**Kick-off: reception greeting robot with screen**

Hotels, clinics and office lobbies want a robot that greets visitors, answers questions by voice and touch, and leads people to a room. We need one for reception areas that staff leave unattended. It has no arms. We plan 2,000 a year, at a middle price.

What it must do:
- Carry a 14 inch touch screen that suits seated and standing visitors: from upright to at least 35 degrees back.
- Turn to face whoever speaks, and find its own way among people and furniture, with no markers on site.
- Pass and turn on the spot in a 550 mm gap, and stay under a 1.15 m counter top.
- Weigh under 25 kg, so that two people can lift it.
- Drive at 1 m/s or more, climb 5 degree ramps, and cross 8 mm sills.
- Stop within 1 m from full speed when someone presses stop or the power fails.
- Run 10 hours, and recharge within 6.
- Hold 1 kg of badges or leaflets, and a visitor's bag of 100 N at the back.
- Survive 200 N down on the screen's mount, and 80 N forward.
- Meet IP23, for wet entrances and mopping.
- Let a technician change the battery, a wheel or the screen unit on site with hand tools.

It charges on our existing 32 V dock. This has two sprung pins on the robot's centre line, 28 mm apart fore and aft, that make contact between 17 and 24 mm above the floor. Allow for parking 10 mm off sideways and 5 mm off fore and aft.

We assemble in house. We have sheet-metal work, machining, welding and printing, and regular suppliers for castings, plastics, rubber, extrusions, springs, wood, finishing and circuit boards.

## Design

**What the lobby asks of the base**

The 550 mm gap and turning on the spot call for a round base with the driven axle through its middle. I take 410 mm across. The charging jack's collar makes the swept circle 413 mm, which leaves 68 mm a side. A robot that turns on the spot can face a speaker with its wheels, so the neck needs no turning joint.

I budget 21 kg, or 206 N. A 5 degree ramp takes 206 × sin 5° = 18 N, and speeding up at 0.5 m/s² another 10.5 N. On 140 mm wheels that is 28.5 × 0.07 / 2 = 1.0 N m each. Geared motors inboard of the wheels are the usual answer, but only 250 mm lies between the wheels. Two motors of about 110 mm would leave 30 mm for a battery. Hub motors leave the middle free. Each gives 2 N m continuously and 5 at the peak, and turns at 165 rpm, which is 1.2 m/s.

Three casters steady the base: two behind and one in front. If the drive wheels were fixed to the floor plate, a front caster on an 8 mm sill would lift the axle by 8 × 140 / 274 = 4 mm, and both wheels would spin in the air. So they hang on a swing frame that pivots 135 mm ahead of the axle and moves about 10 mm each way. A welded cross tube joins its two arms, so the body can't roll on its springs.

The springs have 1.7 mm wire, 12 active coils and 0.99 N/mm. Fitted 29 mm short, each gives 28.6 N. The wheels carry 2 × 28.6 × 180 / 135 = 76 N, plus about 42 N of their own and the frame's weight: 118 N. At a friction of 0.6 that grips with 71 N. A 50 mm caster needs 1.08 times its load to climb a square 8 mm edge, about 50 N at the rear. More preload would grip better, but would take load off the front caster.

**Stopping without a controller**

A friction brake on each hub would hold on a ramp, but adds two mechanisms, each with a hand release for pushing a dead robot. Instead, one changeover relay either feeds the motor rail or lays it across 0.68 ohm. When it drops, the wheels brake through the bridges' own diodes, even with a flat battery. I estimate 0.6 m from 1.2 m/s. A latching button opens the loop, so that staff can push the robot.

**Power**

Computer, screen and sensors take about 20 W, and I allow 8 W on average for driving and the boards. Cells of 3.03 Ah would hold 305 Wh and run 10.9 hours when new, but miss the 10 hours once they fell below 92% of their capacity. So the pack has 3.5 Ah cells, four in parallel: 25.2 × 4 × 3.5 = 353 Wh, which runs 353 / 28 = 12.6 hours. The pack lies low between the wheels and comes out through the floor. Charging at 3.2 A takes 14 / 3.2 = 4.4 hours plus the taper. The dock's parking error sets the pads at 30 × 16 mm, which leaves 5 and 3 mm beyond it. Their faces lie 20.5 mm above the floor.

**A slot to see through, a column to lean on**

A lidar behind a window in the front would see only ahead. I cut the body with an open slot all round, about 15 mm high, and carry everything above on four 12 mm steel posts. The nearest pair leaves the scanner about 280 degrees. Cables climb through a 22 mm duct behind it, and a depth camera in the chest looks for what the scanner's plane misses.

Above the slot stands a channel of 2 mm steel on two 3 mm feet. The 80 N push acts 604 mm above the eight M5 screws that hold it to the feet: 80 × 604 / (8 × 33.5) = 180 N each. Aluminium extrusions would be as stiff, but would need a bracket at every cover, board and speaker. The bent sheet carries its own flanges, tabs and clinch nuts. A 3 mm neck bracket goes on up to the head.

**The head's hinge**

The head weighs about 2.1 kg. Even if all of it lay at the glass, 60 mm ahead of the axis, it would ask 20.6 × 0.06 = 1.24 N m when upright, where the lever is longest. A spur drive would have to hold that all day with current. A worm with 4 degrees of lead locks itself. With 12.5:1 in the gearmotor and 40:1 in the worm, the head moves at 36 degrees a second, with 1.5 N m rated and 3 at the peak.

Visitors will push the screen by hand, and a locked worm would take that on its teeth. So the bronze wheel is clamped between two linings by a disc spring of 2,700 N. Its relieved faces put the friction at a radius of 14 mm: 2 × 2,700 × 0.014 × 0.06 to 0.10 = 4.5 to 7.6 N m. At the top edge, 175 mm up, it slips at 26 to 43 N. The angle sensor reads the fixed shaft, so it stays true after a slip.

The fixed arm reaches 65 mm forward from the neck. Under 200 N, its two upper M4 screws, 24 mm above the lower edge of its foot, take 200 × 65 / 24 / 2 = 270 N each. The computer sits in the head, so only three leads cross the joint, of 4, 3 and 2.5 mm, through a 20 × 12 mm way in the arm. They unplug at a board in the neck.

**How 2,000 a year shapes the pieces**

The covers are injection moulded: ABS for the base, the bell with its trim, and the hatches; PC-ABS for the column's panels and band, the tray and the head. Thermoforming would save on tools, but can't form the screw wells, lapped seams and forked ribs on the inside. Walls are 3 mm on the large shells and 2.5 on the skirt, deck, tray and head. Front and rear shells meet with a 0.6 mm gap over a tongue.

The chassis is mostly laser-cut and bent steel, which needs no press tools. The tilt arm, bearing cheeks and worm bracket are milled aluminium: castings would still need their bores machined. Shafts and posts are turned. Motors, casters, battery, sensors, computer and screen are bought.

For water, spray at 60 degrees reaches 15 × tan 60° = 26 mm into the slot, so every opening in its deck has a raised collar. The tray drains through a hose to the floor. Foam tape seals the glass, and a foam strip the head's rear joint.

**Building and servicing it**

The floor plate takes casters, swing frame and boards first, then the skirt and wheels. The upper plate, drum, slot deck and column follow, then the tray, the chest panel and the bell. The finished head goes on before the rear cover and the hatches, and the battery comes last. For service, the battery lies under a lid with four screws. With that off, a wheel drops out after two more. The side hatches snap out; two bag pegs and one screw then free the rear cover, and the head unplugs and comes off by four screws.

**Check against the brief**

The model has none of the changes that this list asks for: hub brakes, swing-out front feet, larger casters or more preload, peg sleeves, and guards against solid objects.

- Screen: met, 14 inches, 0 to 40 degrees.
- Facing speakers: the wheels turn it; whether its microphones find the speaker is to be tested. Finding its way: to be tested.
- Gap and height: met, 413 mm swept and about 1.0 m tall.
- Mass: met at the 21 kg budget. The pieces may add up to 22, still under 25; the changes asked for below must share the 3 kg left.
- Speed and ramp: met, 1.2 m/s and 1.0 N m against 2.
- Sills: met forward by the sums without a bag, to be tested. A 100 N bag adds 85 N to the rear casters, which then need 1.08 × 131 = 141 N against 71 of grip: larger casters or more preload must be worked out before release. In reverse, even 5 mm is doubtful at a creep, so it must turn round and take sills forwards.
- Stopping: 0.6 m estimated when empty, and 0.6 × 32 / 21 = 0.9 m with bag and leaflets, to be tested so loaded, also down a ramp. It is no parking brake: switched off on a 5 degree ramp, the robot rolls slowly down, so before release each hub needs the spring-applied brake I left out, with its hand release. Whether the brake fits inside the hub, and its release can be reached past the skirt, is to be checked.
- Running time: 12.6 hours by the sum with a new pack, to be tested, since it rests on 8 W for driving and the boards. The pack lasts 10 hours down to 280 / 353 = 79% of its capacity. Each watt that the coils of the hub brakes above draw on average raises that limit by 10 / 353, or 3 points, so their draw is to be measured.
- Charging and dock: met by the sums, with the robot in standby, if the dock gives about 3 A, which is to be checked.
- Badges: met. The tray sits on four M4 screws in steel, at 10 / 4 = 2.5 N each.
- Bag: each peg screws into a welded steel ear, but clamps the rear cover's plastic against it. If the plastic creeps, the aluminium stud bends at its 3.7 mm relief: 100 × 13.1 / 5.0 = 262 MPa, too near its yield of 276. So each peg needs a metal sleeve through the cover. Whether it stays tight under 100 N is to be tested.
- 200 N and 80 N: the screws hold by the sums above, at 270 and 180 N where even an M4 of class 8.8 bears over 4,000; the sheet of the neck and of the 2 mm upper plate under the posts is to be tested. The robot itself tips forward at about 206 × 138 / 810 = 35 N at that height, and a push of about 12 N on the screen may lift the front caster. That is the price of a narrow base, and it misses the 80 N. Before release the robot needs two front feet that swing out until the line between them lies at least 80 × 810 / 206 = 315 mm ahead of its centre of gravity, and draw in for gaps, sills and ramps; their room beside the front caster, their weight, the risk of tripping over them, and the tipping left to the sides, to the rear and while they are in have to be worked out.
- IP23: the 2 is missed, since a 12.5 mm ball passes the 15 mm slot and the column plate's openings, and the floor plate's gaps round the casters and beside the wheels. Both ways in need guards. The 3 is to be tested.
- Service: met, with hand tools. The screen is changed together with its head, since the glass is taped in.
- Price: not costed.

I would also try the hatches' spring bars on the first mouldings, and run in each worm wheel, which is hobbed without a throat.

design.py (build123d, millimetres) builds the pieces and their assembly, and ends with product, the parts list, where each made piece names the folder of its shop programs. Its other words: bodies: what moves as one, the first standing still; joins: how the copies of a body hold; joints: a tree, each at 0 in the pose drawn; stops: copies that meet at the end of a range; couples: gears, screws, belts and cables; rolls: how it runs on the floor; springs: their two ends; cables: drawn only; order: each copy with the way it comes from, and how far; show: about six seconds of the product at work; along: threaded on before the wire is fixed; carries: the load of its use; yearly: how many are made in a year; spec: the ratings, loads, sizes and flows of such a product; drives: what moves each axis; tools: tool points with their payload. Part 1 of 4:

FILE: design.py
"""Reception robot with a 14 inch screen head: two hub-motor wheels, a lidar slot, a column with a tray, and a tilting head.

z is up, the robot looks along -y, and the wheel axle lies along x through the middle of the base.
"""
import math
from bisect import bisect
from functools import cache
from itertools import accumulate

from build123d import *


FRONT, REAR = -1, 1
SIDES = (1, -1)
WALL = 3  # large shells
THIN_WALL = 2.5  # skirt, deck, tray and head
DRAFT = 0.75  # on the edges of openings, wells and trims
SEAM = 0.3  # gap between neighbouring covers
SIDE_SEAM = 0.6  # between front and rear shells, and beside the hatches: it takes up the scatter of the column frame's depth
LAP_INSET, LAP_PLAY = 1.6, 0.2  # along a seam, the front shell's tongue lies in a rebate of the rear shell
TAPE = 0.05  # bond line under trims and windows

# ---- base skin: profiles are (radius, z)
BASE_R = 205
CLEARANCE = 25
SKIRT_LOW, SKIRT_HIGH = 36, 55
SKIRT_STEPS = ((-103, -80), (178, 164))  # y at the top and at the foot of the front and the rear step
SKIRT_FLANGE_R, SKIRT_RIB_ANGLES, SKIRT_RIB_TOP = 181, (-18, 36, 144, 198), 42
SKIRT_SLOT = 4.6  # the length of its screws' radial slots, which take up its shrinkage
DRUM_PROFILE = ((BASE_R, 34), (204, 72), (201, 102), (195, 130), (187, 153))
DRUM_FLANGE_R = 170
DRUM_SEAM = 0.4  # the drum is one moulding, and the seam down each side a groove
DECK_R, DECK_FLAT_R, DECK_Z = 183.5, 150, 159
REAR_WINDOW_D, REAR_WINDOW_Z = 26, 123
JACK_Z, JACK_HOLE = 45, 8.2

# ---- bell and column skin: rows are (z, half width, depth to the front, depth to the rear, fullness)
BELL_Z = 174
BELL_ROWS = ((172, 175, 174, 175, 2), (180, 173, 173, 174, 2), (200, 160, 160, 165, 2), (233, 133, 133, 146, 2.05), (265, 112, 117, 125, 2.25),
             (300, 100, 105, 107, 2.5), (345, 97, 100, 99, 2.75), (420, 99, 99, 98, 2.9), (550, 104, 102, 102, 2.9))
COLUMN_Z = 374
COLUMN_ROWS = ((360, 84, 72, 76, 2.9), (420, 91, 85, 87, 2.9), (500, 97, 95, 95, 2.9), (590, 102, 101, 100, 2.9), (690, 104, 104, 102, 2.9), (850, 104, 104, 102, 2.9))
# The bell is scooped at front and rear, which leaves a cheek on each side: (depth, z) on the centre line.
SCOOP = {FRONT: ((172, 203), (133, 230), (111, 254), (98, 277), (90, 301), (83, 337), (76, 381), (66, 462), (57, 514), (48, 556)),
         REAR: ((150, 262), (120, 274), (108, 286), (99, 305), (92, 336), (84, 392), (71, 473), (63, 514), (54, 556))}
SCOOP_CROWN = 7  # how far the scoop falls back 100 from the centre line
CHEEK_TOP, CHEEK_SLOPE, CHEEK_R = 534, 0.11, 19
# Outlines seen from the front are halves, (x, z), from the centre line at the bottom upward.
COLUMN_OPENING = {FRONT: ((0, 370), (34, 373), (56, 385), (68, 403), (78, 433), (87, 474), (93, 516), (97, 560)),
                  REAR: ((0, 382), (30, 386), (52, 401), (71, 433), (83, 474), (91, 516), (96, 560))}
TRIM, GRILLE_T = 1.5, 3.2  # surround and band; grille
GRILLE_EDGE = ((0, 233), (26, 236), (45, 247), (57, 269), (63, 300), (71, 345), (81, 402), (87, 445), (91, 490))
GRILLE_TOP = ((0, 371), (28, 373), (50, 384), (66, 403))
SURROUND_EDGE = ((0, 377), (24, 378), (43, 384), (60, 400), (75, 433), (85, 474), (92, 510))
SURROUND_TOP = 486
POWER_Z, POWER_D, POWER_RING_R = 350, 36, 25
BAND_EDGE = ((0, 588), (45, 589), (70, 595), (83, 612), (88, 640), (90, 690))
BAND_TOP = ((0, 665), (40, 666), (65, 669), (82, 673), (93, 678), (100, 700))
BAND_RECESS, BAND_GAP, BAND_BEVEL = 1.2, 0.8, (7, 3.5)  # the bevel's width under the band and beside it
LIGHT_Z, LIGHT_SIZE, LIGHT_GUIDE_T = 555, (6, 22), 4
DEPTH_Z, DEPTH_SIZE, DEPTH_LENSES = 423, (22, 70), (25, 5, -25)
WINDOW = 1.5
HATCH_X, HATCH_Z, HATCH_SIZE, HATCH_R, HATCH_SLOPE, HATCH_LEAN = 99, 612, (68, 90), 14, 0.12, 1.7
STOP_Z, STOP_WELL_D, STOP_SEAT_Y = 458, 52, 75
RELEASE_Z, RELEASE_D, SWITCH_THREAD = 416, 18, 16
COVER_SCREW_Z, COVER_GAP = 396, 0.4
PEG_X, PEG_Z, PEG_D, PEG_TIP_Y = 59, 679, 30, 122

# ---- tray and neck
RIM = ((-110, 667), (-50, 685), (10, 705), (34, 716), (46, 740), (50, 860))  # (y, z) of the black shells' top edge
RIM_PROUD = 1.5
NECK_EDGE = ((0, 843), (36, 842), (56, 836), (66, 822), (72, 798), (81, 756), (89, 731), (98, 713), (112, 694))
TRAY_Z, TRAY_FILLET = 660, 7
MAT, MAT_R, MAT_Y = (176, 158, 1.5), 66, -9.5
TRAY_ROWS = ((TRAY_Z, 97, 97, 78, 2.9), (850, 99.5, 99.5, 80.5, 2.9))

# ---- head: its own frame is x across, y up the screen, z out of the screen toward the visitor
HEAD_LEAN = 20
TILT_RANGE = (0, 40)  # lean from upright
TILT_AT = Vector(0, 25, 810)
HEAD_W, HEAD_H, HEAD_R = 340, 234, 25
FRAME_DEPTH = 20
STRIP_DEPTH = 6
# The back is level at top and bottom: its depth behind the frame at each corner angle, and at heights between the corners.
BACK_LOWER = ((82, 24), (66, 33), (46, 41), (23, 45), (0, 46))
BACK_MIDDLE = ((830, 46.5, 4), (875, 47, 4), (912, 49, 3.6), (943, 56, 3))
BACK_UPPER = ((0, 60), (23, 59), (46, 55), (66, 47), (82, 38))
BACK_LEAN = 24
HUMP_ROWS = ((52, 78, 39), (62, 68, 35), (69, 60, 29), (77, 53, 22), (84, 45, 12), (86, 40, 6))  # depth, half width, half height
SCREEN = (310, 174)
SCREEN_Y = -3
FACE_CAMERA = (-64, 101)
FACE_SENSORS, FACE_PINHOLE = ((-43, 101), (0, 101)), (4.5, 101)
GRILLE_X, GRILLE_Y, GRILLE_R, GRILLE_FOOT, GRILLE_PITCH, GRILLE_SLOT = 109, -104, 24, -109, 5.4, 2.4
MIC_RING_D, MIC_RING_Y, MIC_CIRCLE, MIC_GROOVE = 48, 58, 34, 0.8
PIVOT = (0, -58, -60)  # the tilt axis in the head's frame

# ---- chassis
PLATE, SHEET, BEND_R = 3, 2, {2: 2, 3: 3}
FLOOR_Z, FLOOR_R = CLEARANCE + THIN_WALL, 196
FLOOR_TOP = FLOOR_Z + PLATE
UPPER_Z, UPPER_R = 138, 184
UPPER_TOP = UPPER_Z + SHEET
WHEEL_D, WHEEL_W, TRACK = 140, 40, 290
AXLE_Z, AXLE_D, AXLE_FLAT = WHEEL_D / 2, 12, 1
AXLE_CLAMP, AXLE_SCREW_Y = (22, 34, 6), 10.5
ARM_X, ARM_W, ARM_Z, ARM_TOP, ARM_SPAN = 100, 32, 60, 90, (-147, 60)
ARM_PIVOT_Y, PIN_D, BUSH_D, BUSH_L, BUSH_FLANGE = -135, 8, 10, 4, 1
TUBE, TUBE_WALL, TUBE_R, TUBE_L = 20, 1.5, 2.5, 2 * ARM_X - ARM_W
TUBE_Y, TUBE_Z = -75, 72
FORK_W, FORK_L = ARM_W + 2 * BUSH_FLANGE + 0.4 + 2 * PLATE, 34
FORK_SLOT = 6.6  # the length of the slots for the forks' screws: they lie along the axle, and take up the welded frame's width
SWING = (-4.1, 4.1)  # degrees: the wheels drop and rise 10
SPRING_Y, SPRING_D, SPRING_WIRE, SPRING_COILS, SPRING_FREE = 45, 21, 1.7, 12, 77
BUFFER_BORE, BUFFER_D, BUFFER_L, STANDOFF_D = 9.6, 16, 11, 10
LOWER_SPACER, UPPER_SPACER = 32, 23.5  # they place the buffers that end the swing
CASTER_D, CASTER_W, CASTER_TRAIL, CASTER_Z, CASTER_PLATE, CASTER_HOLES, CASTER_SWEEP = 50, 20, 16, 68, 50, 38, 44
REAR_CASTER, FRONT_CASTER, MOTION_Y = (86, 124), (0, -150), -140
BRIDGE_TOP = CASTER_Z + PLATE
BATTERY, BATTERY_PAD, BATTERY_VOLTS = (140, 80, 72), 2, 25.2
CRADLE_TOP = FLOOR_Z + BATTERY[2] + 2 * BATTERY_PAD + SHEET
BATTERY_LID, BATTERY_PLUG, LEAD_NOTCH = (174, 92), (-14, 42), (24, 60)  # the plug's x and z; the notch's width, and the y of its end
CONTACT_YS, CONTACT, CONTACT_SCREW_X, CONTACT_BLOCK = (110, 138), (30, 16, 3), 8, (58, 56, 4)
LIDAR_Y, LIDAR_BASE, LIDAR_D = -72, (70, 70, 14), 60
DUCT_Y, DUCT_D, DUCT_HOLE = 40, 22, 28
DRAIN_AT, SPIGOT, HOSE_AT, HOSE = (68, 51), (3.4, 6, 12), (70, 62), (5.6, 8)  # the tray's spigot: bore, outside, length; its hose: bore, outside
POST_D, COLUMN_PLATE_Z, COLUMN_PLATE_R = 12, 179, 165
COLUMN_PLATE_TOP = COLUMN_PLATE_Z + PLATE

# ---- column frame and neck
FRAME_X, FRAME_FRONT, FRAME_BACK, FRAME_FLANGE_X, FRAME_TOP = 44, -48, 54, 64, 646
FRAME_MIDDLE, TENON = (FRAME_FRONT + FRAME_BACK) / 2, (12, 2.5)
FOOT_Y, FOOT_L, FOOT_X, FOOT_H = 4, 96, 68, 42
FRONT_SCREW_X, PANEL_SCREW_ZS, BELL_SCREW_ZS = 53, (386, 622), (310, 355)
NECK_BACK, NECK_FRONT, NECK_SPAN, TILT_FOOT_Z = 93, 81, (578, 820), 798
NECK_WINDOW, NECK_WINDOW_Z, NECK_SLOT, NECK_SLOT_Z = (58, 118), 651, (14, 40), TILT_FOOT_Z - 12
EDGE_STRIP_W, EDGE_STRIP_T, EDGE_STRIP_LAP = 20, 0.8, 5  # it lies under the head's leads, and laps the edges of the window and the slot
PEG_EAR, PEG_EAR_Y = (20, 26, 5), 86
SADDLE_ZS = (308, 492)
WOOFER, WOOFER_Z = (76, 86, 90), 250
DEPTH_CAMERA, DEPTH_BACK, DEPTH_MOUNTS = (20, 33, 72), 36.6, [(0, 6), (0, -24)]  # its back lies so far behind the window
DEPTH_BARREL_D, DEPTH_BARREL_L, DEPTH_GASKET_T = 9, 2, 5

# ---- tilt unit; depths are measured back from the screen
CARRIER_DEPTH, CARRIER_T, CARRIER = 13, 2.5, (320, 218)
CARRIER_BACK = -(CARRIER_DEPTH + CARRIER_T)
TILT_ARM_W, BARREL_R, TILT_FOOT_H, TILT_WAY = 34, 20, 30, (20, 12)
MODULE, WHEEL_TEETH, WORM_D, WORM_L, WORM_WHEEL_W = 1, 40, 14, 20, 8
GEARMOTOR_RATIO = 12.5
LEAD_ANGLE = math.degrees(math.atan(MODULE / WORM_D))
WORM_X = TILT_ARM_W / 2 + 1 + WORM_WHEEL_W / 2
WORM_Z = PIVOT[2] + (MODULE * WHEEL_TEETH + WORM_D) / 2
WORM_ENDS, WORM_LEGS, MOTOR_FACE, SHIM_T = (-43, 37), ((-33, -26), (22, 28)), 52.5, 0.5  # along the worm, from the mesh
CHEEK_X, CHEEK_T, CHEEK_FOOT, CHEEK_HEAD_R = 37.5, 8, 38, 12
SHAFT_D, JOURNAL_D = 10, 8


def both(*points):
    """Points and their mirror images across the centre line."""
    return [(s * p[0], *p[1:]) for p in points for s in SIDES]


def corners(centre, size):
    return [(centre[0] + a * size[0] / 2, centre[1] + b * size[1] / 2) for a in SIDES for b in SIDES]


def around(r, count, start=0):
    return [(r * math.cos(math.radians(start + k * 360 / count)), r * math.sin(math.radians(start + k * 360 / count))) for k in range(count)]


# ---- hole patterns
SKIRT_SCREWS = around(187, 6, 30)[:3] + both(*around(187, 12)[-2:])
DRUM_SCREWS = around(176, 6)
DECK_SCREWS = both((108, 30), (108, -32), (54, -66))
STANDOFFS = both((135, -95), (46, 166))
SPRING_POSTS = both((ARM_X, SPRING_Y))
SLOT_POSTS = both((56, FOOT_Y), (82, 115))
CASTERS = [*both(REAR_CASTER), FRONT_CASTER]
CASTER_SCREWS = [p for c in CASTERS for p in corners(c, (CASTER_HOLES, CASTER_HOLES))]
REAR_BRIDGE_SCREWS = both((24, REAR_CASTER[1] - 50), (24, REAR_CASTER[1] + 50))
FRONT_BRIDGE_SCREWS = both((66, FRONT_CASTER[1] - 13), (66, FRONT_CASTER[1] + 13))
FORK_SCREWS = [(s * ARM_X, ARM_PIVOT_Y + k * 9) for s in SIDES for k in SIDES]
AXLE_SCREWS = [(s * ARM_X, k * AXLE_SCREW_Y) for s in SIDES for k in SIDES]
CRADLE_SCREWS = both((45, -54), (45, 54))
LID_SCREWS = both((79, -28), (79, 28))
BLOCK_SCREWS = both((22, sum(CONTACT_YS) / 2))
LIDAR_SCREWS = corners((0, LIDAR_Y), (56, 56))
DOCK_CAMERA_SCREWS = both((10, 168))
FOOT_SCREWS = both(*((FOOT_X - 8, FOOT_Y + k * 38) for k in SIDES))
FRAME_SCREWS = corners((FOOT_Y, COLUMN_PLATE_TOP + 24), (64, 20))
TRAY_SCREWS = both((55, -28), (55, 30))
WOOFER_SCREWS = both((FRONT_SCREW_X, WOOFER_Z - 34), (FRONT_SCREW_X, WOOFER_Z + 34))
REAR_BELL_SCREWS = both((24, 393))
NECK_SCREWS = corners((28, 605), (26, 30))
TILT_FOOT_SCREWS = corners((0, TILT_FOOT_Z), (24, 18))
LIGHT_SCREW_X, LIGHT_BOARD_Y = 13, -87
CARRIER_SCREWS = both((146, 101), (28, 101), (146, -104), (52, -104))
CHEEK_SCREWS = both(*((CHEEK_X + CHEEK_T / 2, PIVOT[1] + k * 13) for k in SIDES))
CHEEK_DOWELS = both(*((CHEEK_X + CHEEK_T / 2, PIVOT[1] + k * 5) for k in SIDES))
WORM_FOOT_Y = PIVOT[1] - 3
WORM_BRACKET_SCREWS, WORM_BRACKET_DOWELS = corners((WORM_X, WORM_FOOT_Y), (20, 26)), [(WORM_X, WORM_FOOT_Y + k * 15) for k in SIDES]
MOTOR_BRACKET_SCREWS = [(WORM_X + s * 9, PIVOT[1] + MOTOR_FACE + 15) for s in SIDES]
ANTENNA_YS, DISPLAY_LEAD_Y = (-40, 0), -32
SPEAKERS = both((GRILLE_X - 17, -82), (GRILLE_X + 17, -82))
SPEAKER_SCREWS = [(x, y + k * 20) for x, y in SPEAKERS for k in SIDES]

# ---- boards: centre, size, and each socket's place on the board
BOARD_T, BASE_STANDOFF, HEAD_STANDOFF = 1.6, 10, 8
BOARDS = {"power": ((0, REAR_CASTER[1]), (136, 64)), "motion": ((0, MOTION_Y), (92, 50)), "motor": ((0, 0), (150, 74)), "head": ((-76, 22), (100, 70)), "neck": ((0, 614), (60, 44))}
BOARD_HOLES = {"power": (100, 38), "motion": (76, 38), "motor": (114, 64), "head": (90, 60), "neck": (52, 36)}
# Each socket: where the cable leaves it, and the way that it faces; (0, 0) is a socket that stands upright.
SOCKETS = {
    "power": {"battery": (-34, -32, (0, -1)), "thermistor": (-48, -32, (0, -1)), "motor": (34, -32, (0, -1)), "dock": (20, 32, (0, 1)), "jack": (-20, 32, (0, 1)),
              "motion": (61, 0, (0, 0)), "head": (-38, 19, (0, 0)), "stop": (-4, -27, (0, 0)), "release": (13, -24, (0, 0))},
    "motion": {"supply": (40, 0, (0, 0)), "light": (12, -20, (0, 0)), "button": (-14, -20, (0, 0)), "lidar": (0, -20, (0, 0)), "motor": (26, 20, (0, 0)), "camera": (-40, 0, (0, 0))},
    "motor": {"supply": (0, 37, (0, 1)), "control": (26, -37, (0, -1)), "left phases": (75, 10, (1, 0)), "left sensors": (75, -12, (1, 0)),
              "right phases": (-75, 10, (-1, 0)), "right sensors": (-75, -12, (-1, 0))},
    "head": {"supply": (-50, -15, (-1, 0)), "woofer": (-50, 2, (-1, 0)), "motor": (-50, 18, (-1, 0)), "encoder": (-32, -35, (0, -1)), "left speakers": (-14, -35, (0, -1)),
             "right speakers": (6, -35, (0, -1)), "computer": (-24, 35, (0, 1))},
    "neck": {"head supply": (11, 10, (0, 0)), "head woofer": (-1, 10, (0, 0)), "head camera": (-13.5, 10, (0, 0)),
             "supply": (11, -22, (0, -1)), "woofer": (-1, -22, (0, -1)), "camera": (-12.5, -22, (0, -1))},
    "encoder": {"head": (-12, -9, (-1, 0))}, "light": {"supply": (0, -15, (0, -1))}, "microphone": {"computer": (0, 0, (0, 0))},
}
COMPUTER_AT, COMPUTER, COMPUTER_HOLES = (84, 22), (85, 70), (76, 60)


# ---------------------------------------------------------------- sculpted bodies
def tan(degrees):
    return math.tan(math.radians(degrees))


def polar(r, degrees):
    return r * math.cos(math.radians(degrees)), r * math.sin(math.radians(degrees))


HEAD = Location(TILT_AT, (90 - HEAD_LEAN, 0, 0)) * Pos(PIVOT).inverse()
HEAD_TOP = (HEAD * Pos(0, HEAD_H / 2)).position.Z
HEAD_FOOT = (HEAD * Pos(0, -HEAD_H / 2, -FRAME_DEPTH)).position.Z


def even(rows, count):
    """Rows at even steps, on curves that pass through the given ones and never overshoot them."""
    steps = [math.hypot(b[0] - a[0], max(abs(v - u) for u, v in zip(a[1:], b[1:]))) for a, b in zip(rows, rows[1:])]
    rates = [[(v - u) / h for u, v in zip(a, b)] for a, b, h in zip(rows, rows[1:], steps)]
    slopes = [rates[0], *([2 * p * q / (p + q) if p * q > 0 else 0 for p, q in zip(a, b)] for a, b in zip(rates, rates[1:])), rates[-1]]
    out = []
    for i in range(count):
        s, k = i * sum(steps) / (count - 1), 0
        while k < len(steps) - 1 and s > steps[k]:
            s, k = s - steps[k], k + 1
        t, h = s / steps[k], steps[k]
        out.append([(1 + 2 * t) * (1 - t) ** 2 * a + t * (1 - t) ** 2 * h * p + t * t * (3 - 2 * t) * b + t * t * (t - 1) * h * q
                    for a, b, p, q in zip(rows[k], rows[k + 1], slopes[k], slopes[k + 1])])
    return out


def arch(z, half, y0, y1, n, lean, spans=12):
    """Half a superellipse at height z, from (half, y0) over (0, y1) to (-half, y0). Its sides lean in by lean, the draft."""
    deep, turns = y1 - y0, [k * math.pi / 400 for k in range(401)]
    rise = [abs(math.sin(t)) ** (2 / n) if 0 < k < 400 else 0 for k, t in enumerate(turns)]
    fine = [Vector((half - lean * abs(deep) * r) * math.copysign(abs(math.cos(t)) ** (2 / n), math.cos(t)), y0 + deep * r, z) for t, r in zip(turns, rise)]
    run = [0, *accumulate((b - a).length for a, b in zip(fine, fine[1:]))]
    spots = [(bisect(run, s := run[-1] * k / spans) - 1, s) for k in range(1, spans)]
    points = [fine[0], *(fine[i] + (fine[i + 1] - fine[i]) * ((s - run[i]) / (run[i + 1] - run[i])) for i, s in spots), fine[-1]]
    ways = [Vector(-lean * abs(deep), way * deep).normalized() * (run[-1] / spans) for way in (1, -1)]
    return Edge.make_spline(points, ways, parameters=list(range(spans + 1)), scale=False)


def closed(edge, y=None):
    """An arch shut by its chord, or by a chord that lies further back at y."""
    a, b = edge @ 1, edge @ 0
    corners = [a, b] if y is None else [a, Vector(a.X, y, a.Z), Vector(b.X, y, b.Z), b]
    return Wire([edge, *(Edge.make_line(p, q) for p, q in zip(corners, corners[1:]))])


@cache
def half_body(rows, side, inset, count):
    """The front or rear half of a lofted skin, set in by inset. It reaches a little past the seam at y = 0; a room reaches further, also at its ends."""
    laid, wires = even([(r[0], r[1], r[2 if side == FRONT else 3], r[4]) for r in rows], count), []
    for k, (z, half, deep, n) in enumerate(laid):
        a, b = laid[max(k - 1, 0)], laid[min(k + 1, count - 1)]
        steep = [math.hypot(1, (b[i] - a[i]) / (b[0] - a[0])) for i in (1, 2)]
        past = inset / 4 * ((k == count - 1) - (k == 0))
        wires.append(closed(arch(z + past, half - inset * steep[0], -side * (2 + inset / 4), side * (deep - inset * steep[1]), n, tan(1) * steep[0])))
    return Solid.make_loft(wires)


def column(side, inset=0.0):
    return half_body(COLUMN_ROWS, side, inset, 12)


def bell(side, inset=0.0):
    return half_body(BELL_ROWS, side, inset, 26)


def column_y(side, x, z, inset=0.0):
    """Where the column's skin lies in y."""
    hits = column(side, inset).find_intersection_points(Axis((x, 0, z), (0, side, 0)))
    return side * max(side * p.Y for p, _ in hits)


@cache
def scoop(side, inset=0.0):
    """All that lies behind the bell's front or rear scoop."""
    line, wires = Edge.make_spline([Vector(0, side * y, z) for y, z in SCOOP[side]]), []
    points = [line @ (k / 14) + Vector(0, -side * (line % (k / 14)).Z, side * (line % (k / 14)).Y) * inset for k in range(15)]
    for x in (-190, 0, 190):
        back = Vector(x, -side * SCOOP_CROWN * (x / 100) ** 2)
        face = Edge.make_spline([p + back for p in points])
        a, b = face @ 1, face @ 0
        corners = [a, Vector(x, -side * (20 + inset), a.Z), Vector(x, -side * (20 + inset), 150 - inset), Vector(x, side * 260, 150 - inset), b]
        wires.append(Wire([face, *(Edge.make_line(p, q) for p, q in zip(corners, corners[1:]))]))
    return Solid.make_loft(wires)


def scoop_y(side, x, z, inset=0.0):
    hits = scoop(side, inset).find_intersection_points(Axis((x, 0, z), (0, side, 0)))
    return side * max(side * p.Y for p, _ in hits)


@cache
def bowl(outset=0.0):
    """The inside of the tray and of the neck's front, or its outside."""
    (z0, *low), (z1, *high) = TRAY_ROWS
    r, bodies = TRAY_FILLET + outset, []

    def ring(z, less=0.0):
        half, front, rear = (a + (b - a) * (z - z0) / (z1 - z0) + outset - less for a, b in zip(low[:3], high))
        return Wire([arch(z, half, 0, -front, low[3], tan(1)), arch(z, half, 0, rear, low[3], tan(1))])

    foot = Solid.make_loft([ring(z0 + TRAY_FILLET - polar(r, a)[1], r - polar(r, a)[0]) for a in (78, 58, 39, 20, 0)])
    return foot.fuse(Solid.make_loft([ring(z0 + TRAY_FILLET), ring(z1 - outset)], ruled=True))


@cache
def pillow(inset=0.0):
    """The head's back, in the head's frame: level sections that stand on the rear face of the frame."""
    r, upright, half = HEAD_R - SEAM - inset, polar(1, HEAD_LEAN)[0], HEAD_W / 2 - HEAD_R
    rows = [(HEAD_FOOT + upright * (HEAD_R - polar(r, a)[1]), half + polar(r, a)[0], deep - inset, 4) for a, deep in BACK_LOWER]
    rows += [(z, half + r, deep - inset, n) for z, deep, n in BACK_MIDDLE]
    rows += [(HEAD_TOP - upright * (HEAD_R - polar(r, a)[1]), half + polar(r, a)[0], deep - inset, 2.8 - a / 200) for a, deep in BACK_UPPER]
    wires = []
    for z, wide, deep, n in even(rows, 40):
        y = HEAD.position.Y + (z - HEAD.position.Z) * tan(HEAD_LEAN) + FRAME_DEPTH / upright
        wires.append(closed(arch(z, wide, y - 1 - inset / 4, y + deep, n, tan(BACK_LEAN), 18)).transform_shape(Matrix(HEAD.inverse().wrapped.Transformation())))
    return Solid.make_loft(wires)


@cache
def hump(inset=0.0):
    """The flared boss on the head's back, round the tilt axis."""
    wires = []
    for k, (deep, wide, high) in enumerate(even(HUMP_ROWS, 12)):
        z, less = -deep + inset * (0.25 + 0.75 * k / 11), inset * (1 - 0.45 * k / 11)
        wires.append(Wire([arch(z, wide - less, PIVOT[1], PIVOT[1] + way * (high - less), 2.6, 0) for way in SIDES]))
    return Solid.make_loft(wires)


# ---------------------------------------------------------------- cutters, bosses and sketches
def block(x, y, z):
    """A box between pairs of limits."""
    (x0, x1), (y0, y1), (z0, z1) = sorted(x), sorted(y), sorted(z)
    return Solid.make_box(x1 - x0, y1 - y0, z1 - z0, Plane((x0, y0, z0)))


def beyond(plane):
    """All that lies on the outer side of a plane."""
    return block((-100, 100), (-100, 100), (0, 100)).moved(plane.location)


def rod(start, way, length, d, draft=0.0):
    """A cylinder from start along way; with draft it widens as it goes."""
    plane = Plane(start, z_dir=way)
    return Solid.make_cone(d / 2, d / 2 + length * tan(draft), length, plane) if draft else Solid.make_cylinder(d / 2, length, plane)


def across(points, d, y0, y1):
    """Holes along y at (x, z)."""
    return [rod((x, y0, z), BACK, y1 - y0, d) for x, z in points]


def grown(points, by):
    """The points of an outline, each moved square to it: to the right of its run for a positive distance."""
    line, out = Edge.make_spline([Vector(p) for p in points]), []
    for p in points:
        way = line.tangent_at(line.param_at_point(Vector(p)))
        out.append((p[0] + way.Y * by, p[1] - way.X * by))
    return out


def mirrored(half):
    return [(-x, z) for x, z in half[:0:-1]] + list(half)


def outline_body(half, side, by=0.0, draft=DRAFT, span=(-10, 190)):
    """A prism along y with a mirrored outline, shut by its chord; it widens toward that side."""
    wires = []
    for y in span:
        edge = Edge.make_spline([Vector(x, side * y, z) for x, z in grown(mirrored(half), by + (y - 80) * tan(draft))])
        wires.append(closed(edge))
    return Solid.make_loft(wires, ruled=True)


@cache
def above_rim(lift=0.0):
    """All that lies above and ahead of the tray's rim."""
    with BuildPart() as air:
        with BuildSketch(Plane.YZ):
            with BuildLine():
                edge = Spline(*grown(RIM, -lift))
                Polyline(edge @ 1, ((edge @ 0).X, (edge @ 1).Y), edge @ 0)
            make_face()
        extrude(amount=130, both=True)
    return air.part.solid()


@cache
def neck(inset=0.0):
    """The column as seen from behind, with the shoulders that narrow into the neck."""
    wires = []
    for y in (-125, 125):
        edge = Edge.make_spline([Vector(x, y, z) for x, z in grown(mirrored(NECK_EDGE), inset + (y - 70) * tan(DRAFT))])
        a, b = edge @ 1, edge @ 0
        corners = [a, Vector(a.X + 10, y, 300), Vector(b.X - 10, y, 300), b]
        wires.append(Wire([edge, *(Edge.make_line(p, q) for p, q in zip(corners, corners[1:]))]))
    return Solid.make_loft(wires, ruled=True)


def below(z, side):
    """All under a shell's lower edge, which rises from the seam by the draft."""
    return block((-250, 250), (-250, 250), (-60, 0)).moved(Location((0, 0, z), (side * DRAFT, 0, 0)))


def past_seam(side):
    return block((-250, 250), (side * SIDE_SEAM / 2, -side * 60), (100, 900))


def lap(body, side):
    """The room of a front shell's tongue, or of the rear shell's rebate for it; body is the bell or the column."""
    room = Solid.extrude(body(FRONT, LAP_INSET - LAP_PLAY * (side == REAR)).faces().sort_by(Axis.Y)[-1], (0, -5, 0))
    return room.moved(Pos(0, SIDE_SEAM / 2 * (side == REAR)))


def beside_tongue(body, low):
    """All past a front shell's seam but its tongue, which ends 1 over the lower edge."""
    return past_seam(FRONT) - (lap(body, FRONT) - below(low + 1, FRONT))


def rib(way, *ends):
    """A tapered bar between two rectangles that lie square to way, each given by its middle and its size, the first along x."""
    return Solid.make_loft([Wire.make_rect(*size, Plane(at, x_dir=(1, 0, 0), z_dir=way)) for at, size in ends], ruled=True)


@cache
def above_cheek(side):
    """All above the bell's cheeks, with the round corner where a cheek's top meets the scoop."""
    edge = scoop_y(side, 97, CHEEK_TOP - CHEEK_R)
    with BuildPart() as air:
        with BuildSketch(Plane.YZ):
            slope = CHEEK_SLOPE if side == FRONT else -tan(1)
            top, foot = (edge - side * 4, CHEEK_TOP + slope * edge), (edge + side * 8, CHEEK_TOP - 45)
            Polygon((-side * 30, CHEEK_TOP - side * 30 * slope), top, foot, (side * 120, foot[1]), (side * 120, 600), (-side * 30, 600), align=None)
            fillet(vertices().sort_by_distance((*top, 0))[0], CHEEK_R)
        extrude(amount=130, both=True)
    return air.part.solid()


def boss(foot, way, length, screw):
    """A drafted screw boss that stands on foot and runs along way into its wall."""
    return rod(foot, way, length, screw * 1.9, 0.6)


def pilot(foot, way, depth, screw):
    """The cored hole of a boss, for a thread-forming screw."""
    mouth = Vector(foot) - Vector(way)
    return Solid.make_cone(screw * 0.41, screw * 0.41 - (depth + 1) * tan(0.5), depth + 1, Plane(mouth, z_dir=way))


def cup(foot, way, length, d, wall=2.2):
    """The outside of a well of that diameter."""
    return rod(foot, way, length, d + 2 * wall, DRAFT)


def well(foot, way, length, d, hole, floor=2.5):
    """The inside of a well, and the hole through its floor."""
    foot, way = Vector(foot), Vector(way)
    return [rod(foot + way * floor, way, length, d, DRAFT), rod(foot - way, way, floor + 2, hole)]


def slot_body(centre, size, y0, y1):
    """An upright slot with round ends, along y."""
    with BuildPart() as tool:
        with BuildSketch(Plane.XZ.offset(-y0)):
            with Locations(centre):
                SlotOverall(size[1], size[0], rotation=90)
        extrude(amount=y0 - y1)
    return tool.part.solid()


@cache
def depth_seat():
    """The plane that the depth window lies on."""
    low, high = (Vector(0, column_y(FRONT, 0, z), z) for z in (DEPTH_Z - DEPTH_SIZE[1] / 2, DEPTH_Z + DEPTH_SIZE[1] / 2))
    return Plane((low + high) / 2, x_dir=(1, 0, 0), z_dir=Vector(1, 0, 0).cross(high - low)).offset(0.3 - WINDOW)


@cache
def rear_seat():
    """The plane that the rear window lies on."""
    line = Edge.make_spline([Vector(0, r, z) for r, z in DRUM_PROFILE])
    at = line.intersect(Plane.XY.offset(REAR_WINDOW_Z))
    at = Vector(at[0] if isinstance(at, list) else at)
    return Plane(at, x_dir=(-1, 0, 0), z_dir=line.tangent_at(line.param_at_point(at)).cross(Vector(1, 0, 0))).offset(-WINDOW - 0.2)


HATCH_SEAT = Plane((HATCH_X, 0, HATCH_Z), x_dir=(0, 1, 0), z_dir=(1, 0, -tan(HATCH_LEAN)))


def hatch_body(by=0.0, narrower=0.0, span=(-8, 60), draft=DRAFT):
    """A prism along x with the left hatch's slanted outline; it widens outward by the draft."""
    wires = []
    for x in span:
        more = by + x * tan(draft)
        wide, high = HATCH_SIZE[0] / 2 + more - narrower, HATCH_SIZE[1] / 2 + more
        with BuildSketch(Plane.YZ.offset(HATCH_X + x)) as ring:
            Polygon(*((a * wide, HATCH_Z + b * high + a * wide * HATCH_SLOPE) for a, b in ((-1, -1), (1, -1), (1, 1), (-1, 1))), align=None)
            fillet(vertices(), HATCH_R + more)
        wires.append(ring.sketch.face().outer_wire())
    return Solid.make_loft(wires, ruled=True)


@cache
def hatch_openings():
    """The left and the right window for a hatch, each with a ledge at its front and rear edge."""
    left = ((hatch_body() & beyond(HATCH_SEAT)) + hatch_body(-0.1, 4, (-8, 3))).solid()
    return left, left.mirror(Plane.YZ)


def band_body(by=0.0):
    return outline_body(BAND_EDGE, FRONT, by, span=(45, 120))


def over_band(by=0.0):
    return outline_body(BAND_TOP, FRONT, by, -DRAFT, (30, 130))


def band_bevel():
    """The slope from the front panel's skin down into the band's recess."""
    line, wires, out = Edge.make_spline([Vector(p) for p in mirrored(BAND_EDGE)]), [], Vector(0, -12)
    for k in range(1, 32):
        at, way = line @ (k / 32), line % (k / 32)
        wide = BAND_BEVEL[1] + (BAND_BEVEL[0] - BAND_BEVEL[1]) * way.X ** 2
        spots = [at + Vector(way.Y, -way.X) * by for by in (0, wide)]
        low, high = (Vector(p.X, column_y(FRONT, p.X, p.Y, inset), p.Y) for p, inset in zip(spots, (BAND_RECESS - 0.2, 0)))
        high += (high - low) * 0.4
        wires.append(Wire.make_polygon([low, high, high + out, low + out]))
    return Solid.make_loft(wires)


def skirt_step(lift=0.0):
    """All under the line where the drum meets the skirt."""
    (front_top, front_foot), (rear_top, rear_foot) = SKIRT_STEPS
    with BuildPart() as tool:
        with BuildSketch(Plane.YZ):
            line = [(-215, SKIRT_HIGH), (front_top, SKIRT_HIGH), (front_foot, SKIRT_LOW), (rear_foot, SKIRT_LOW), (rear_top, SKIRT_HIGH), (215, SKIRT_HIGH)]
            Polygon(*((y, z + lift) for y, z in line), (215, 0), (-215, 0), align=None)
            fillet(vertices().filter_by(lambda v: abs(v.X) < 200), 8)
        extrude(amount=215, both=True)
    return tool.part.solid()


def head_slab(inset, z0, z1):
    """The head's frame between two depths: its top is level when the head leans as drawn, and its other sides have draft."""
    wires = []
    for z in (z0, z1):
        less, rise = inset + (z + FRAME_DEPTH) * tan(1), -z * tan(HEAD_LEAN)
        with BuildSketch(Plane.XY.offset(z)) as ring:
            with Locations((0, rise / 2)):
                RectangleRounded(HEAD_W - 2 * less, HEAD_H + rise - 2 * less, HEAD_R - less)
        wires.append(ring.sketch.face().outer_wire())
    return Solid.make_loft(wires, ruled=True)


def above_head(z):
    """All above the level z, in the head's frame."""
    return block((-200, 200), (-50, 200), (z, z + 60)).moved(HEAD.inverse())


# ---------------------------------------------------------------- base covers
UP, DOWN, AHEAD, BACK = (0, 0, 1), (0, 0, -1), (0, -1, 0), (0, 1, 0)
CLEAR = {3: 3.4, 4: 4.5, 5: 5.5, 6: 6.6}


def make_skirt():
    top, inner = SKIRT_HIGH + 2, BASE_R - 0.3 - THIN_WALL
    with BuildPart() as skirt:
        with BuildSketch(Plane.XZ):
            Polygon((SKIRT_FLANGE_R, CLEARANCE), (BASE_R - 1.3, CLEARANCE), (BASE_R - 0.3, top), (inner, top), (inner - 1, FLOOR_Z), (SKIRT_FLANGE_R, FLOOR_Z), align=None)
            fillet(vertices().sort_by_distance((BASE_R, CLEARANCE, 0))[0], 6)
            fillet(vertices().sort_by_distance((inner - 1, FLOOR_Z, 0))[0], 6 - THIN_WALL)
        revolve(axis=Axis.Z)
        add(skirt_step(), mode=Mode.INTERSECT)
        # Ribs centre it on the floor plate, and the drum's lower edge on it
        stay = rib(UP, ((FLOOR_R + 3.1, 0, FLOOR_Z - 0.5), (5.6, 1.8)), ((FLOOR_R + 3.8, 0, SKIRT_RIB_TOP), (3.6, 1.4)))
        add([stay.rotate(Axis.Z, angle) for angle in SKIRT_RIB_ANGLES])
        with Locations(*CASTERS):
            Cylinder(CASTER_SWEEP, 2 * FLOOR_TOP, mode=Mode.SUBTRACT)  # room for the casters to swivel
        with BuildSketch():
            for x, y in SKIRT_SCREWS:
                with Locations((x, y)):
                    SlotOverall(SKIRT_SLOT, CLEAR[3], rotation=math.degrees(math.atan2(y, x)))
        extrude(amount=FLOOR_TOP, mode=Mode.SUBTRACT)
        add(rod((0, BASE_R - 8, JACK_Z), BACK, 12, JACK_HOLE), mode=Mode.SUBTRACT)
    return skirt.part


DRUM_TOP = DRUM_PROFILE[-1][1]
DRUM_LEDGE = DRUM_TOP - 2


def drum_seam(s):
    """A V groove down one side."""
    ways = [Edge.make_spline([Vector(s * (r + DRUM_SEAM * out), 2 * DRUM_SEAM * y, z + 0.5 * (z == DRUM_TOP)) for r, z in DRUM_PROFILE]) for out, y in ((1, -1), (-1, 0), (1, 1))]
    return Solid.make_loft([Wire.make_polygon([way @ (k / 12) for way in ways]) for k in range(13)])


def make_drum():
    rim = DRUM_PROFILE[-1][0]
    with BuildPart() as drum:
        with BuildSketch(Plane.XZ):
            with BuildLine():
                outside = Spline(*DRUM_PROFILE)
                inside = Spline(*((r - WALL, z) for r, z in DRUM_PROFILE[:-1]), (rim - WALL + 1.8, DRUM_LEDGE - WALL))
                Polyline(outside @ 1, (DECK_R + 0.5, DRUM_TOP), (DECK_R + SEAM, DRUM_LEDGE), (DRUM_FLANGE_R - 2, DRUM_LEDGE), (DRUM_FLANGE_R - 2, DRUM_LEDGE - WALL), inside @ 1)
                Line(outside @ 0, inside @ 0)
            make_face()
        revolve(axis=Axis.Z)
        add([drum_seam(s) for s in SIDES], mode=Mode.SUBTRACT)
        add(skirt_step(SEAM), mode=Mode.SUBTRACT)
        add([cup((*p, UPPER_TOP), UP, DRUM_LEDGE - UPPER_TOP - 1, 9) for p in DRUM_SCREWS])
        add([tool for p in DRUM_SCREWS for tool in well((*p, UPPER_TOP), UP, 12, 9, CLEAR[4])], mode=Mode.SUBTRACT)
        add([rod((0, 180, REAR_WINDOW_Z), BACK, 30, REAR_WINDOW_D - 5), rear_rebate()], mode=Mode.SUBTRACT)
    return drum.part


def rear_rebate():
    return rod((0, 180, REAR_WINDOW_Z), BACK, 30, REAR_WINDOW_D + 1) & beyond(rear_seat())


DUCT_FOOT, DUCT_TOP = UPPER_Z - 1, COLUMN_PLATE_TOP + 0.5
DECK_HOLES = [((0, LIDAR_Y), LIDAR_D + 4), (HOSE_AT, HOSE[1] + 0.4), *((p, POST_D + 1) for p in SLOT_POSTS)]
DECK_WELL_D, DECK_COLLAR = 7, (1.8, 2.5)  # a collar round each opening keeps water out of the base: its wall and height

def make_deck():
    under, edge = DECK_Z - THIN_WALL, DRUM_LEDGE + THIN_WALL
    with BuildPart() as deck:
        with BuildSketch(Plane.XZ):
            Polygon((0, under), (DECK_FLAT_R, under), (DECK_R - 3, DRUM_LEDGE), (DECK_R, DRUM_LEDGE), (DECK_R, edge), (DECK_R - 2.5, edge), (DECK_FLAT_R, DECK_Z), (0, DECK_Z), align=None)
        revolve(axis=Axis.Z)
        add([cup((*p, UPPER_TOP), UP, DECK_Z - UPPER_TOP - 1, DECK_WELL_D, 1.8) for p in DECK_SCREWS])
        add([rod((*p, DECK_Z + DECK_COLLAR[1]), DOWN, DECK_COLLAR[1] + 0.5, d + 2 * DECK_COLLAR[0], 2) for p, d in DECK_HOLES + [(p, DECK_WELL_D) for p in DECK_SCREWS]])
        # The cable duct reaches through both plates, and keeps the cables off their edges
        add([rod((0, DUCT_Y, DUCT_TOP), DOWN, DUCT_TOP - under - 0.5, DUCT_D + 4, 1), rod((0, DUCT_Y, DUCT_FOOT), UP, under - DUCT_FOOT + 0.5, DUCT_D + 5, 0.75)])
        add([tool for p in DECK_SCREWS for tool in well((*p, UPPER_TOP), UP, 20, DECK_WELL_D, CLEAR[3])], mode=Mode.SUBTRACT)
        add(rod((0, DUCT_Y, DUCT_TOP), DOWN, DUCT_TOP - DUCT_FOOT, DUCT_D, 1), mode=Mode.SUBTRACT)
        add([rod((*p, under - 1), UP, 8, d, DRAFT) for p, d in DECK_HOLES], mode=Mode.SUBTRACT)
    return deck.part


# ---------------------------------------------------------------- bell and column covers
POWER_SEAT_Y = -74
SOUND_SLOTS = [(x, 275) for x in range(-32, 33, 8)]


def front_wells(zs):
    return [(x, FRAME_FRONT, z) for x, z in both(*((FRONT_SCREW_X, z) for z in zs))]


BELL_LUG, BELL_LUG_T, BELL_LUG_SHELF = (18, 28), 2.5, 1.8


def lug_room(x, z, by=0.0):
    """The tapered box that holds one of the rear bell's lugs; its screw lies at x and z."""
    wide, high = (v + 2 * by for v in BELL_LUG)
    return rib(BACK, ((x, FRAME_BACK, z - 6), (wide, high)), ((x, FRAME_BACK + 40, z - 6), (wide + 1, high + 1)))


def rear_opening(by=0.0):
    return outline_body(COLUMN_OPENING[REAR], REAR, by, span=(20, 130))


def plate_forks(side):
    """Ribs whose forks take the column plate's edge: they locate a half of the bell and hold its rim"""
    forks, middle = [], COLUMN_PLATE_Z + PLATE / 2
    for x in (-120, -45, 45, 120):
        edge = math.sqrt(COLUMN_PLATE_R ** 2 - (abs(x) - 1) ** 2)
        web = rib(BACK, ((x, side * (edge - 7), middle + 3), (1.5, 13.6)), ((x, side * (edge + 18), middle + 3), (2.1, 14.4)))
        forks.append(web - rib(BACK, ((x, side * (edge - 8), middle), (4, PLATE + 1.6)), ((x, side * (edge + 0.3), middle), (4, PLATE + 0.4))))
    return forks


def make_bell_front():
    feet, seat = front_wells(BELL_SCREW_ZS), (0, POWER_SEAT_Y + WALL, POWER_Z)
    with BuildPart() as room:
        add(bell(FRONT, WALL))
        add(scoop(FRONT, WALL), mode=Mode.INTERSECT)
        add([cup(p, AHEAD, 60, 9) for p in feet] + [cup(seat, AHEAD, 30, POWER_D + 0.6, 2)] + plate_forks(FRONT), mode=Mode.SUBTRACT)
    with BuildPart() as shell:
        add(bell(FRONT))
        add(scoop(FRONT), mode=Mode.INTERSECT)
        add(room.part, mode=Mode.SUBTRACT)
        for tool in (beside_tongue(bell, BELL_Z), below(BELL_Z, FRONT), above_cheek(FRONT), outline_body(COLUMN_OPENING[FRONT], FRONT, span=(20, 130))):
            add(tool, mode=Mode.SUBTRACT)
        add([tool for p in feet for tool in well(p, AHEAD, 60, 9, CLEAR[4])] + well(seat, AHEAD, 30, POWER_D + 0.6, 22.3, WALL), mode=Mode.SUBTRACT)
        add([slot_body(p, (4, 34), -80, -125) for p in SOUND_SLOTS], mode=Mode.SUBTRACT)  # the woofer's way out, under the cloth
    return shell.part


def make_bell_rear():
    with BuildPart() as room:
        add(bell(REAR, WALL))
        add(scoop(REAR, WALL), mode=Mode.INTERSECT)
    # Two lugs reach from the lower edge of its opening to the frame; the spine cover hides their screws
    with BuildPart() as lugs:
        add([lug_room(*p) for p in REAR_BELL_SCREWS])
        add(rear_opening(BELL_LUG_SHELF), mode=Mode.INTERSECT)
        add(scoop(REAR, WALL / 2), mode=Mode.INTERSECT)
        add(across(REAR_BELL_SCREWS, CLEAR[4], FRAME_BACK, FRAME_BACK + BELL_LUG_T), mode=Mode.SUBTRACT)
    with BuildPart() as shell:
        add(bell(REAR))
        add(scoop(REAR), mode=Mode.INTERSECT)
        add(room.part - plate_forks(REAR), mode=Mode.SUBTRACT)
        add(lugs.part)
        tabs = block((-40, 40), (0, FRAME_BACK + BELL_LUG_T), (COLUMN_Z, RELEASE_Z))
        for tool in (past_seam(REAR), lap(bell, REAR), below(BELL_Z, REAR), above_cheek(REAR), rear_opening() - tabs):
            add(tool, mode=Mode.SUBTRACT)
    return shell.part


def under_cloth(by=0.0):
    """The room of the cloth grille: under the surround's lower edge, and outside the ring round the power button."""
    top = GRILLE_TOP[-1][1] - by
    return block((-120, 120), (-30, -190), (200, top)) - outline_body((*GRILLE_TOP, (76, 425)), FRONT, by, span=(20, 200)) - ring_body(by)


def ring_body(by=0.0):
    with BuildPart() as tool:
        with BuildSketch(Plane.XZ.offset(20)):
            with Locations((0, POWER_Z)):
                Circle(POWER_RING_R + by)
            flare = [(POWER_RING_R + by + dx, POWER_Z + dz) for dx, dz in ((-0.3, -2), (3, 20 - by), (14, 31))]
            Polygon(*flare, *((-x, z) for x, z in flare[::-1]), align=None)
            fillet(vertices().group_by(Axis.Y)[-2], 9 - by)
        extrude(amount=180)
    return tool.part.solid()


def make_surround():
    with BuildPart() as trim:
        add(outline_body(GRILLE_EDGE, FRONT, span=(35, 160)))
        add(scoop(FRONT, -TRIM - TAPE), mode=Mode.INTERSECT)
        add(scoop(FRONT, -TAPE), mode=Mode.SUBTRACT)
        add(outline_body(SURROUND_EDGE, FRONT, draft=-DRAFT, span=(20, 130)), mode=Mode.SUBTRACT)
        add(under_cloth(), mode=Mode.SUBTRACT)
        add(block((-120, 120), (0, -120), (SURROUND_TOP, 600)), mode=Mode.SUBTRACT)
        add(rod((0, -60, POWER_Z), AHEAD, 40, POWER_D + 1), mode=Mode.SUBTRACT)
    return trim.part


def make_grille():
    """Open-cell foam that lets the woofer's sound out."""
    with BuildPart() as cloth:
        add(outline_body(GRILLE_EDGE, FRONT, span=(35, 160)))
        add(scoop(FRONT, -GRILLE_T - TAPE), mode=Mode.INTERSECT)
        add(scoop(FRONT, -TAPE), mode=Mode.SUBTRACT)
        add(under_cloth(SEAM), mode=Mode.INTERSECT)
    return cloth.part


def light_bosses():
    return [(x, LIGHT_BOARD_Y, z) for x, z in both((LIGHT_SCREW_X, LIGHT_Z))]


def make_front_panel():
    feet = front_wells(PANEL_SCREW_ZS)
    with BuildPart() as room:
        add(column(FRONT, WALL))
        add([cup(p, AHEAD, 70, 9) for p in feet] + [boss(p, AHEAD, 20, 2.9) for p in light_bosses()], mode=Mode.SUBTRACT)
    with BuildPart() as panel:
        add(column(FRONT))
        add(band_body(BAND_GAP) - over_band() - column(FRONT, BAND_RECESS), mode=Mode.SUBTRACT)
        add(band_bevel() - over_band(0.3), mode=Mode.SUBTRACT)
        add(room.part, mode=Mode.SUBTRACT)
        for tool in (beside_tongue(column, COLUMN_Z), below(COLUMN_Z, FRONT), above_rim(), *hatch_openings()):
            add(tool, mode=Mode.SUBTRACT)
        add([tool for p in feet for tool in well(p, AHEAD, 70, 9, CLEAR[4])] + [pilot(p, AHEAD, 9, 2.9) for p in light_bosses()], mode=Mode.SUBTRACT)
        add(slot_body((0, LIGHT_Z), [v + 0.2 for v in LIGHT_SIZE], -90, -110), mode=Mode.SUBTRACT)
        add(slot_body((0, DEPTH_Z), [v - 5 for v in DEPTH_SIZE], -65, -110), mode=Mode.SUBTRACT)
        add(slot_body((0, DEPTH_Z), [v + 0.8 for v in DEPTH_SIZE], -65, -110) & beyond(depth_seat()), mode=Mode.SUBTRACT)
    return panel.part


def make_band():
    with BuildPart() as band:
        add(band_body())
        add(over_band(BAND_GAP), mode=Mode.SUBTRACT)
        add(column(FRONT, BAND_RECESS - TRIM - TAPE), mode=Mode.INTERSECT)
        add(column(FRONT, BAND_RECESS - TAPE), mode=Mode.SUBTRACT)
    return band.part


RELEASE_SEAT_Y = 83


def spine_wells():
    """The rear cover's wells: foot, diameter, hole and floor."""
    return [((0, STOP_SEAT_Y - WALL, STOP_Z), STOP_WELL_D, SWITCH_THREAD + 0.2, WALL), ((0, RELEASE_SEAT_Y - WALL, RELEASE_Z), RELEASE_D + 0.6, SWITCH_THREAD + 0.2, WALL),
            ((0, FRAME_BACK, COVER_SCREW_Z), 6.4, CLEAR[3], 2.5), *(((s * PEG_X, PEG_EAR_Y, PEG_Z), 16, CLEAR[5], 2.5) for s in SIDES)]


def make_spine_cover():
    """Under the top of the bell's cheeks it only fills the bell's opening, so that it comes off straight to the rear."""
    behind_bell = block((-120, 120), (-10, 120), (COLUMN_Z - 20, CHEEK_TOP + 10)) - rear_opening(-COVER_GAP) - above_cheek(REAR).moved(Pos(0, COVER_GAP, COVER_GAP))
    with BuildPart() as room:
        add(column(REAR, WALL))
        add(neck(WALL), mode=Mode.INTERSECT)
        add([cup(p, BACK, 40, d) for p, d, _, _ in spine_wells()], mode=Mode.SUBTRACT)
    with BuildPart() as cover:
        add(column(REAR))
        add(neck(), mode=Mode.INTERSECT)
        add(room.part, mode=Mode.SUBTRACT)
        for tool in (past_seam(REAR), lap(column, REAR), behind_bell, above_rim(), bowl(THIN_WALL + SEAM), *hatch_openings()):
            add(tool, mode=Mode.SUBTRACT)
        add([tool for p, d, hole, floor in spine_wells() for tool in well(p, BACK, 40, d, hole, floor)], mode=Mode.SUBTRACT)
    return cover.part


# A spring bar lies behind a hatch's top and bottom edge, held at its middle, with a barb at each end
CATCH_ROOT, CATCH_BARB, CATCH_GAP, CATCH_RELIEF = 2, (13, 18), 1.5, 3.2
CATCH_BAR = ((-1.7, 0), (-1.6, -4), (-0.4, -4), (-0.3, 0))  # outward across the edge, and out of the column
CATCH_RAMP = ((0, 0), (0.95, -0.65))  # it bears on the wall's inner corner, and lets go under 20 N


def along_edge(section, end, x0, x1):
    """A section swept along the left hatch's top (1) or bottom (-1) edge, in the frame of its seat."""
    ring = Wire.make_polygon([(x0, end * (HATCH_SIZE[1] / 2 - SEAM + y) + x0 * HATCH_SLOPE, z) for y, z in section])
    return Solid.extrude(Face(ring), Vector(1, HATCH_SLOPE, 0) * (x1 - x0))


def beside_root(section, end, start=CATCH_ROOT, stop=CATCH_BARB[1] + 0.5):
    return [along_edge(section, end, s * start, s * stop) for s in SIDES]


def hatch(hand):
    """In the frame of its seat."""
    wide, high = HATCH_SIZE[0] / 2 - SIDE_SEAM, HATCH_SIZE[1] / 2 - SEAM
    skin = (column(FRONT) - block((0, 120), (0, 9), (500, 700))) + (column(REAR) - block((0, 120), (0, -9), (500, 700)))
    with BuildPart() as lid:
        with BuildSketch():
            Polygon(*((a * wide, b * high + a * wide * HATCH_SLOPE) for a, b in ((-1, -1), (1, -1), (1, 1), (-1, 1))), align=None)
            fillet(vertices(), HATCH_R - SEAM)
        extrude(amount=8, taper=DRAFT)
        add(skin.moved(HATCH_SEAT.location.inverse()), mode=Mode.INTERSECT)
        for end in SIDES:
            add(beside_root(((-CATCH_RELIEF, 0), (1, 0), (1, CATCH_GAP), (-CATCH_RELIEF, CATCH_GAP)), end), mode=Mode.SUBTRACT)
            add(along_edge(CATCH_BAR, end, -CATCH_BARB[1], CATCH_BARB[1]))
            add(beside_root(((-1, 0), *CATCH_RAMP, (CATCH_RAMP[1][0], -1.1), CATCH_BAR[2], (-1, -4)), end, *CATCH_BARB))
        if hand < 0:
            mirror(about=Plane.YZ, mode=Mode.REPLACE)
    return lid.part


def make_left_hatch():
    return hatch(1)


def make_right_hatch():
    return hatch(-1)


def arm_window(by=0.0):
    with BuildPart() as tool:
        with BuildSketch(Plane.XZ.offset(-60)):
            with Locations((0, TILT_FOOT_Z + 1.5)):
                RectangleRounded(TILT_ARM_W + 2 + by, TILT_FOOT_H + 5 + by, 2)
        extrude(amount=-40)
    return tool.part.solid()


SPIGOT_Z = TRAY_Z - THIN_WALL - SPIGOT[2]


def make_tray():
    feet = [(*p, FRAME_TOP) for p in TRAY_SCREWS]
    with BuildPart() as tray:
        add(bowl(THIN_WALL))
        add([cup(p, UP, TRAY_Z - FRAME_TOP - 1, 9) for p in feet] + [rod((*DRAIN_AT, SPIGOT_Z), UP, SPIGOT[2] + 1, SPIGOT[1], DRAFT)])
        add(rod((*DRAIN_AT, SPIGOT_Z - 1), UP, SPIGOT[2] + 5, SPIGOT[0], DRAFT), mode=Mode.SUBTRACT)  # the drain, at the mat's edge
        add(bowl(), mode=Mode.SUBTRACT)
        add(neck(), mode=Mode.INTERSECT)
        add(above_rim(RIM_PROUD), mode=Mode.SUBTRACT)
        add([arm_window(), *(tool for p in feet for tool in well(p, UP, TRAY_Z - FRAME_TOP, 9, CLEAR[4]))], mode=Mode.SUBTRACT)  # screw wells under the mat
    return tray.part


def make_tray_mat():
    with BuildPart() as mat:
        with BuildSketch():
            RectangleRounded(*MAT[:2], MAT_R)
        extrude(amount=MAT[2])
    return mat.part


def make_light_guide():
    with BuildPart() as guide:
        with BuildSketch():
            SlotOverall(LIGHT_SIZE[1], LIGHT_SIZE[0], rotation=90)
        extrude(amount=LIGHT_GUIDE_T)
    return guide.part


def make_depth_window():
    with BuildPart() as window:
        with BuildSketch():
            SlotOverall(DEPTH_SIZE[1], DEPTH_SIZE[0], rotation=90)
            with Locations(*((0, y) for y in DEPTH_LENSES)):
                Circle(5, mode=Mode.SUBTRACT)
        extrude(amount=WINDOW)
    return window.part


def make_depth_gasket():
    """It lies round the camera's lenses, squeezed by a quarter against the window: it keeps dust and stray light out, and lets the camera stand 2 off its place"""
    with BuildPart() as gasket:
        with BuildSketch():
            RectangleRounded(DEPTH_SIZE[0] - 6, DEPTH_SIZE[1] - 6, 7.5)
            dots(([(0, y) for y in DEPTH_LENSES], DEPTH_BARREL_D))
        extrude(amount=DEPTH_GASKET_T)
    return gasket.part


def make_rear_window():
    with BuildPart() as window:
        with BuildSketch():
            Circle(REAR_WINDOW_D / 2)
            Circle(4, mode=Mode.SUBTRACT)
        extrude(amount=WINDOW)
    return window.part


# ---------------------------------------------------------------- head covers
GLASS_T, GLASS_INSET, GLASS_PLAY, FACE_DEPTH = 1.5, 2.4, 0.5, 5
SCREEN_TAPE_W, SCREEN_TAPE_T = 6.5, 1
DISPLAY, DISPLAY_Y = (316, 186, 5.5), -5.5  # a narrow-border 14 inch panel, with its drivers along the lower edge
# The back hangs on the carrier's top edge by the strip's four hooks, and four screws through the frame's lower edge draw it down.
BACK_SCREWS, BACK_SCREW_SEAT, BACK_SCREW_Y = both((135, -11), (72, -11)), 6, 1.2 - HEAD_H / 2
BACK_LUG, BACK_LUG_Y, U_NUT_T = (8, 2, 13), 3.2 - HEAD_H / 2, 0.5
HOOK_XS, HOOK_T, HOOK_REACH = (-122, -88, 88, 122), 1.5, 3
SEAL_W, SEAL_T, SEAL_ROOM = 1.6, 1.2, 0.8  # a foam strip in a rebate of the frame's rear face
BACK_GATE = (16, 1.7)
SIDE_Z, PINHOLE_Y, SIDE_RECESS_Y, SIDE_RECESS = -11, 58, 36, (14, 4, 0.8)  # a pinhole and an oblong recess in the frame's left side


def mic_disc(d, z0, z1):
    return rod((0, MIC_RING_Y, z0), UP, z1 - z0, d)


def mic_notch():
    return mic_disc(MIC_RING_D + 2 * MIC_GROOVE, HEAD_TOP - 3.5, HEAD_TOP + 2).moved(HEAD.inverse())


def frame_screw_holes():
    return across(BACK_SCREWS, CLEAR[3], -HEAD_H / 2 - 4, 4 - HEAD_H / 2) + across(BACK_SCREWS, BACK_SCREW_SEAT, -HEAD_H / 2 - 4, BACK_SCREW_Y)


def lug_holes():
    return across(BACK_SCREWS, CLEAR[3], -HEAD_H / 2 - 4, BACK_LUG_Y + BACK_LUG[1] + 1)


def frame_side_openings():
    with BuildPart() as recess:
        with BuildSketch(Plane.YZ.offset(HEAD_W / 2 - SIDE_RECESS[2])):
            with Locations((SIDE_RECESS_Y, SIDE_Z)):
                SlotOverall(*SIDE_RECESS[:2])
        extrude(amount=5)
    return [rod((HEAD_W / 2 - 4, PINHOLE_Y, SIDE_Z), (1, 0, 0), 8, 2), recess.part.solid()]
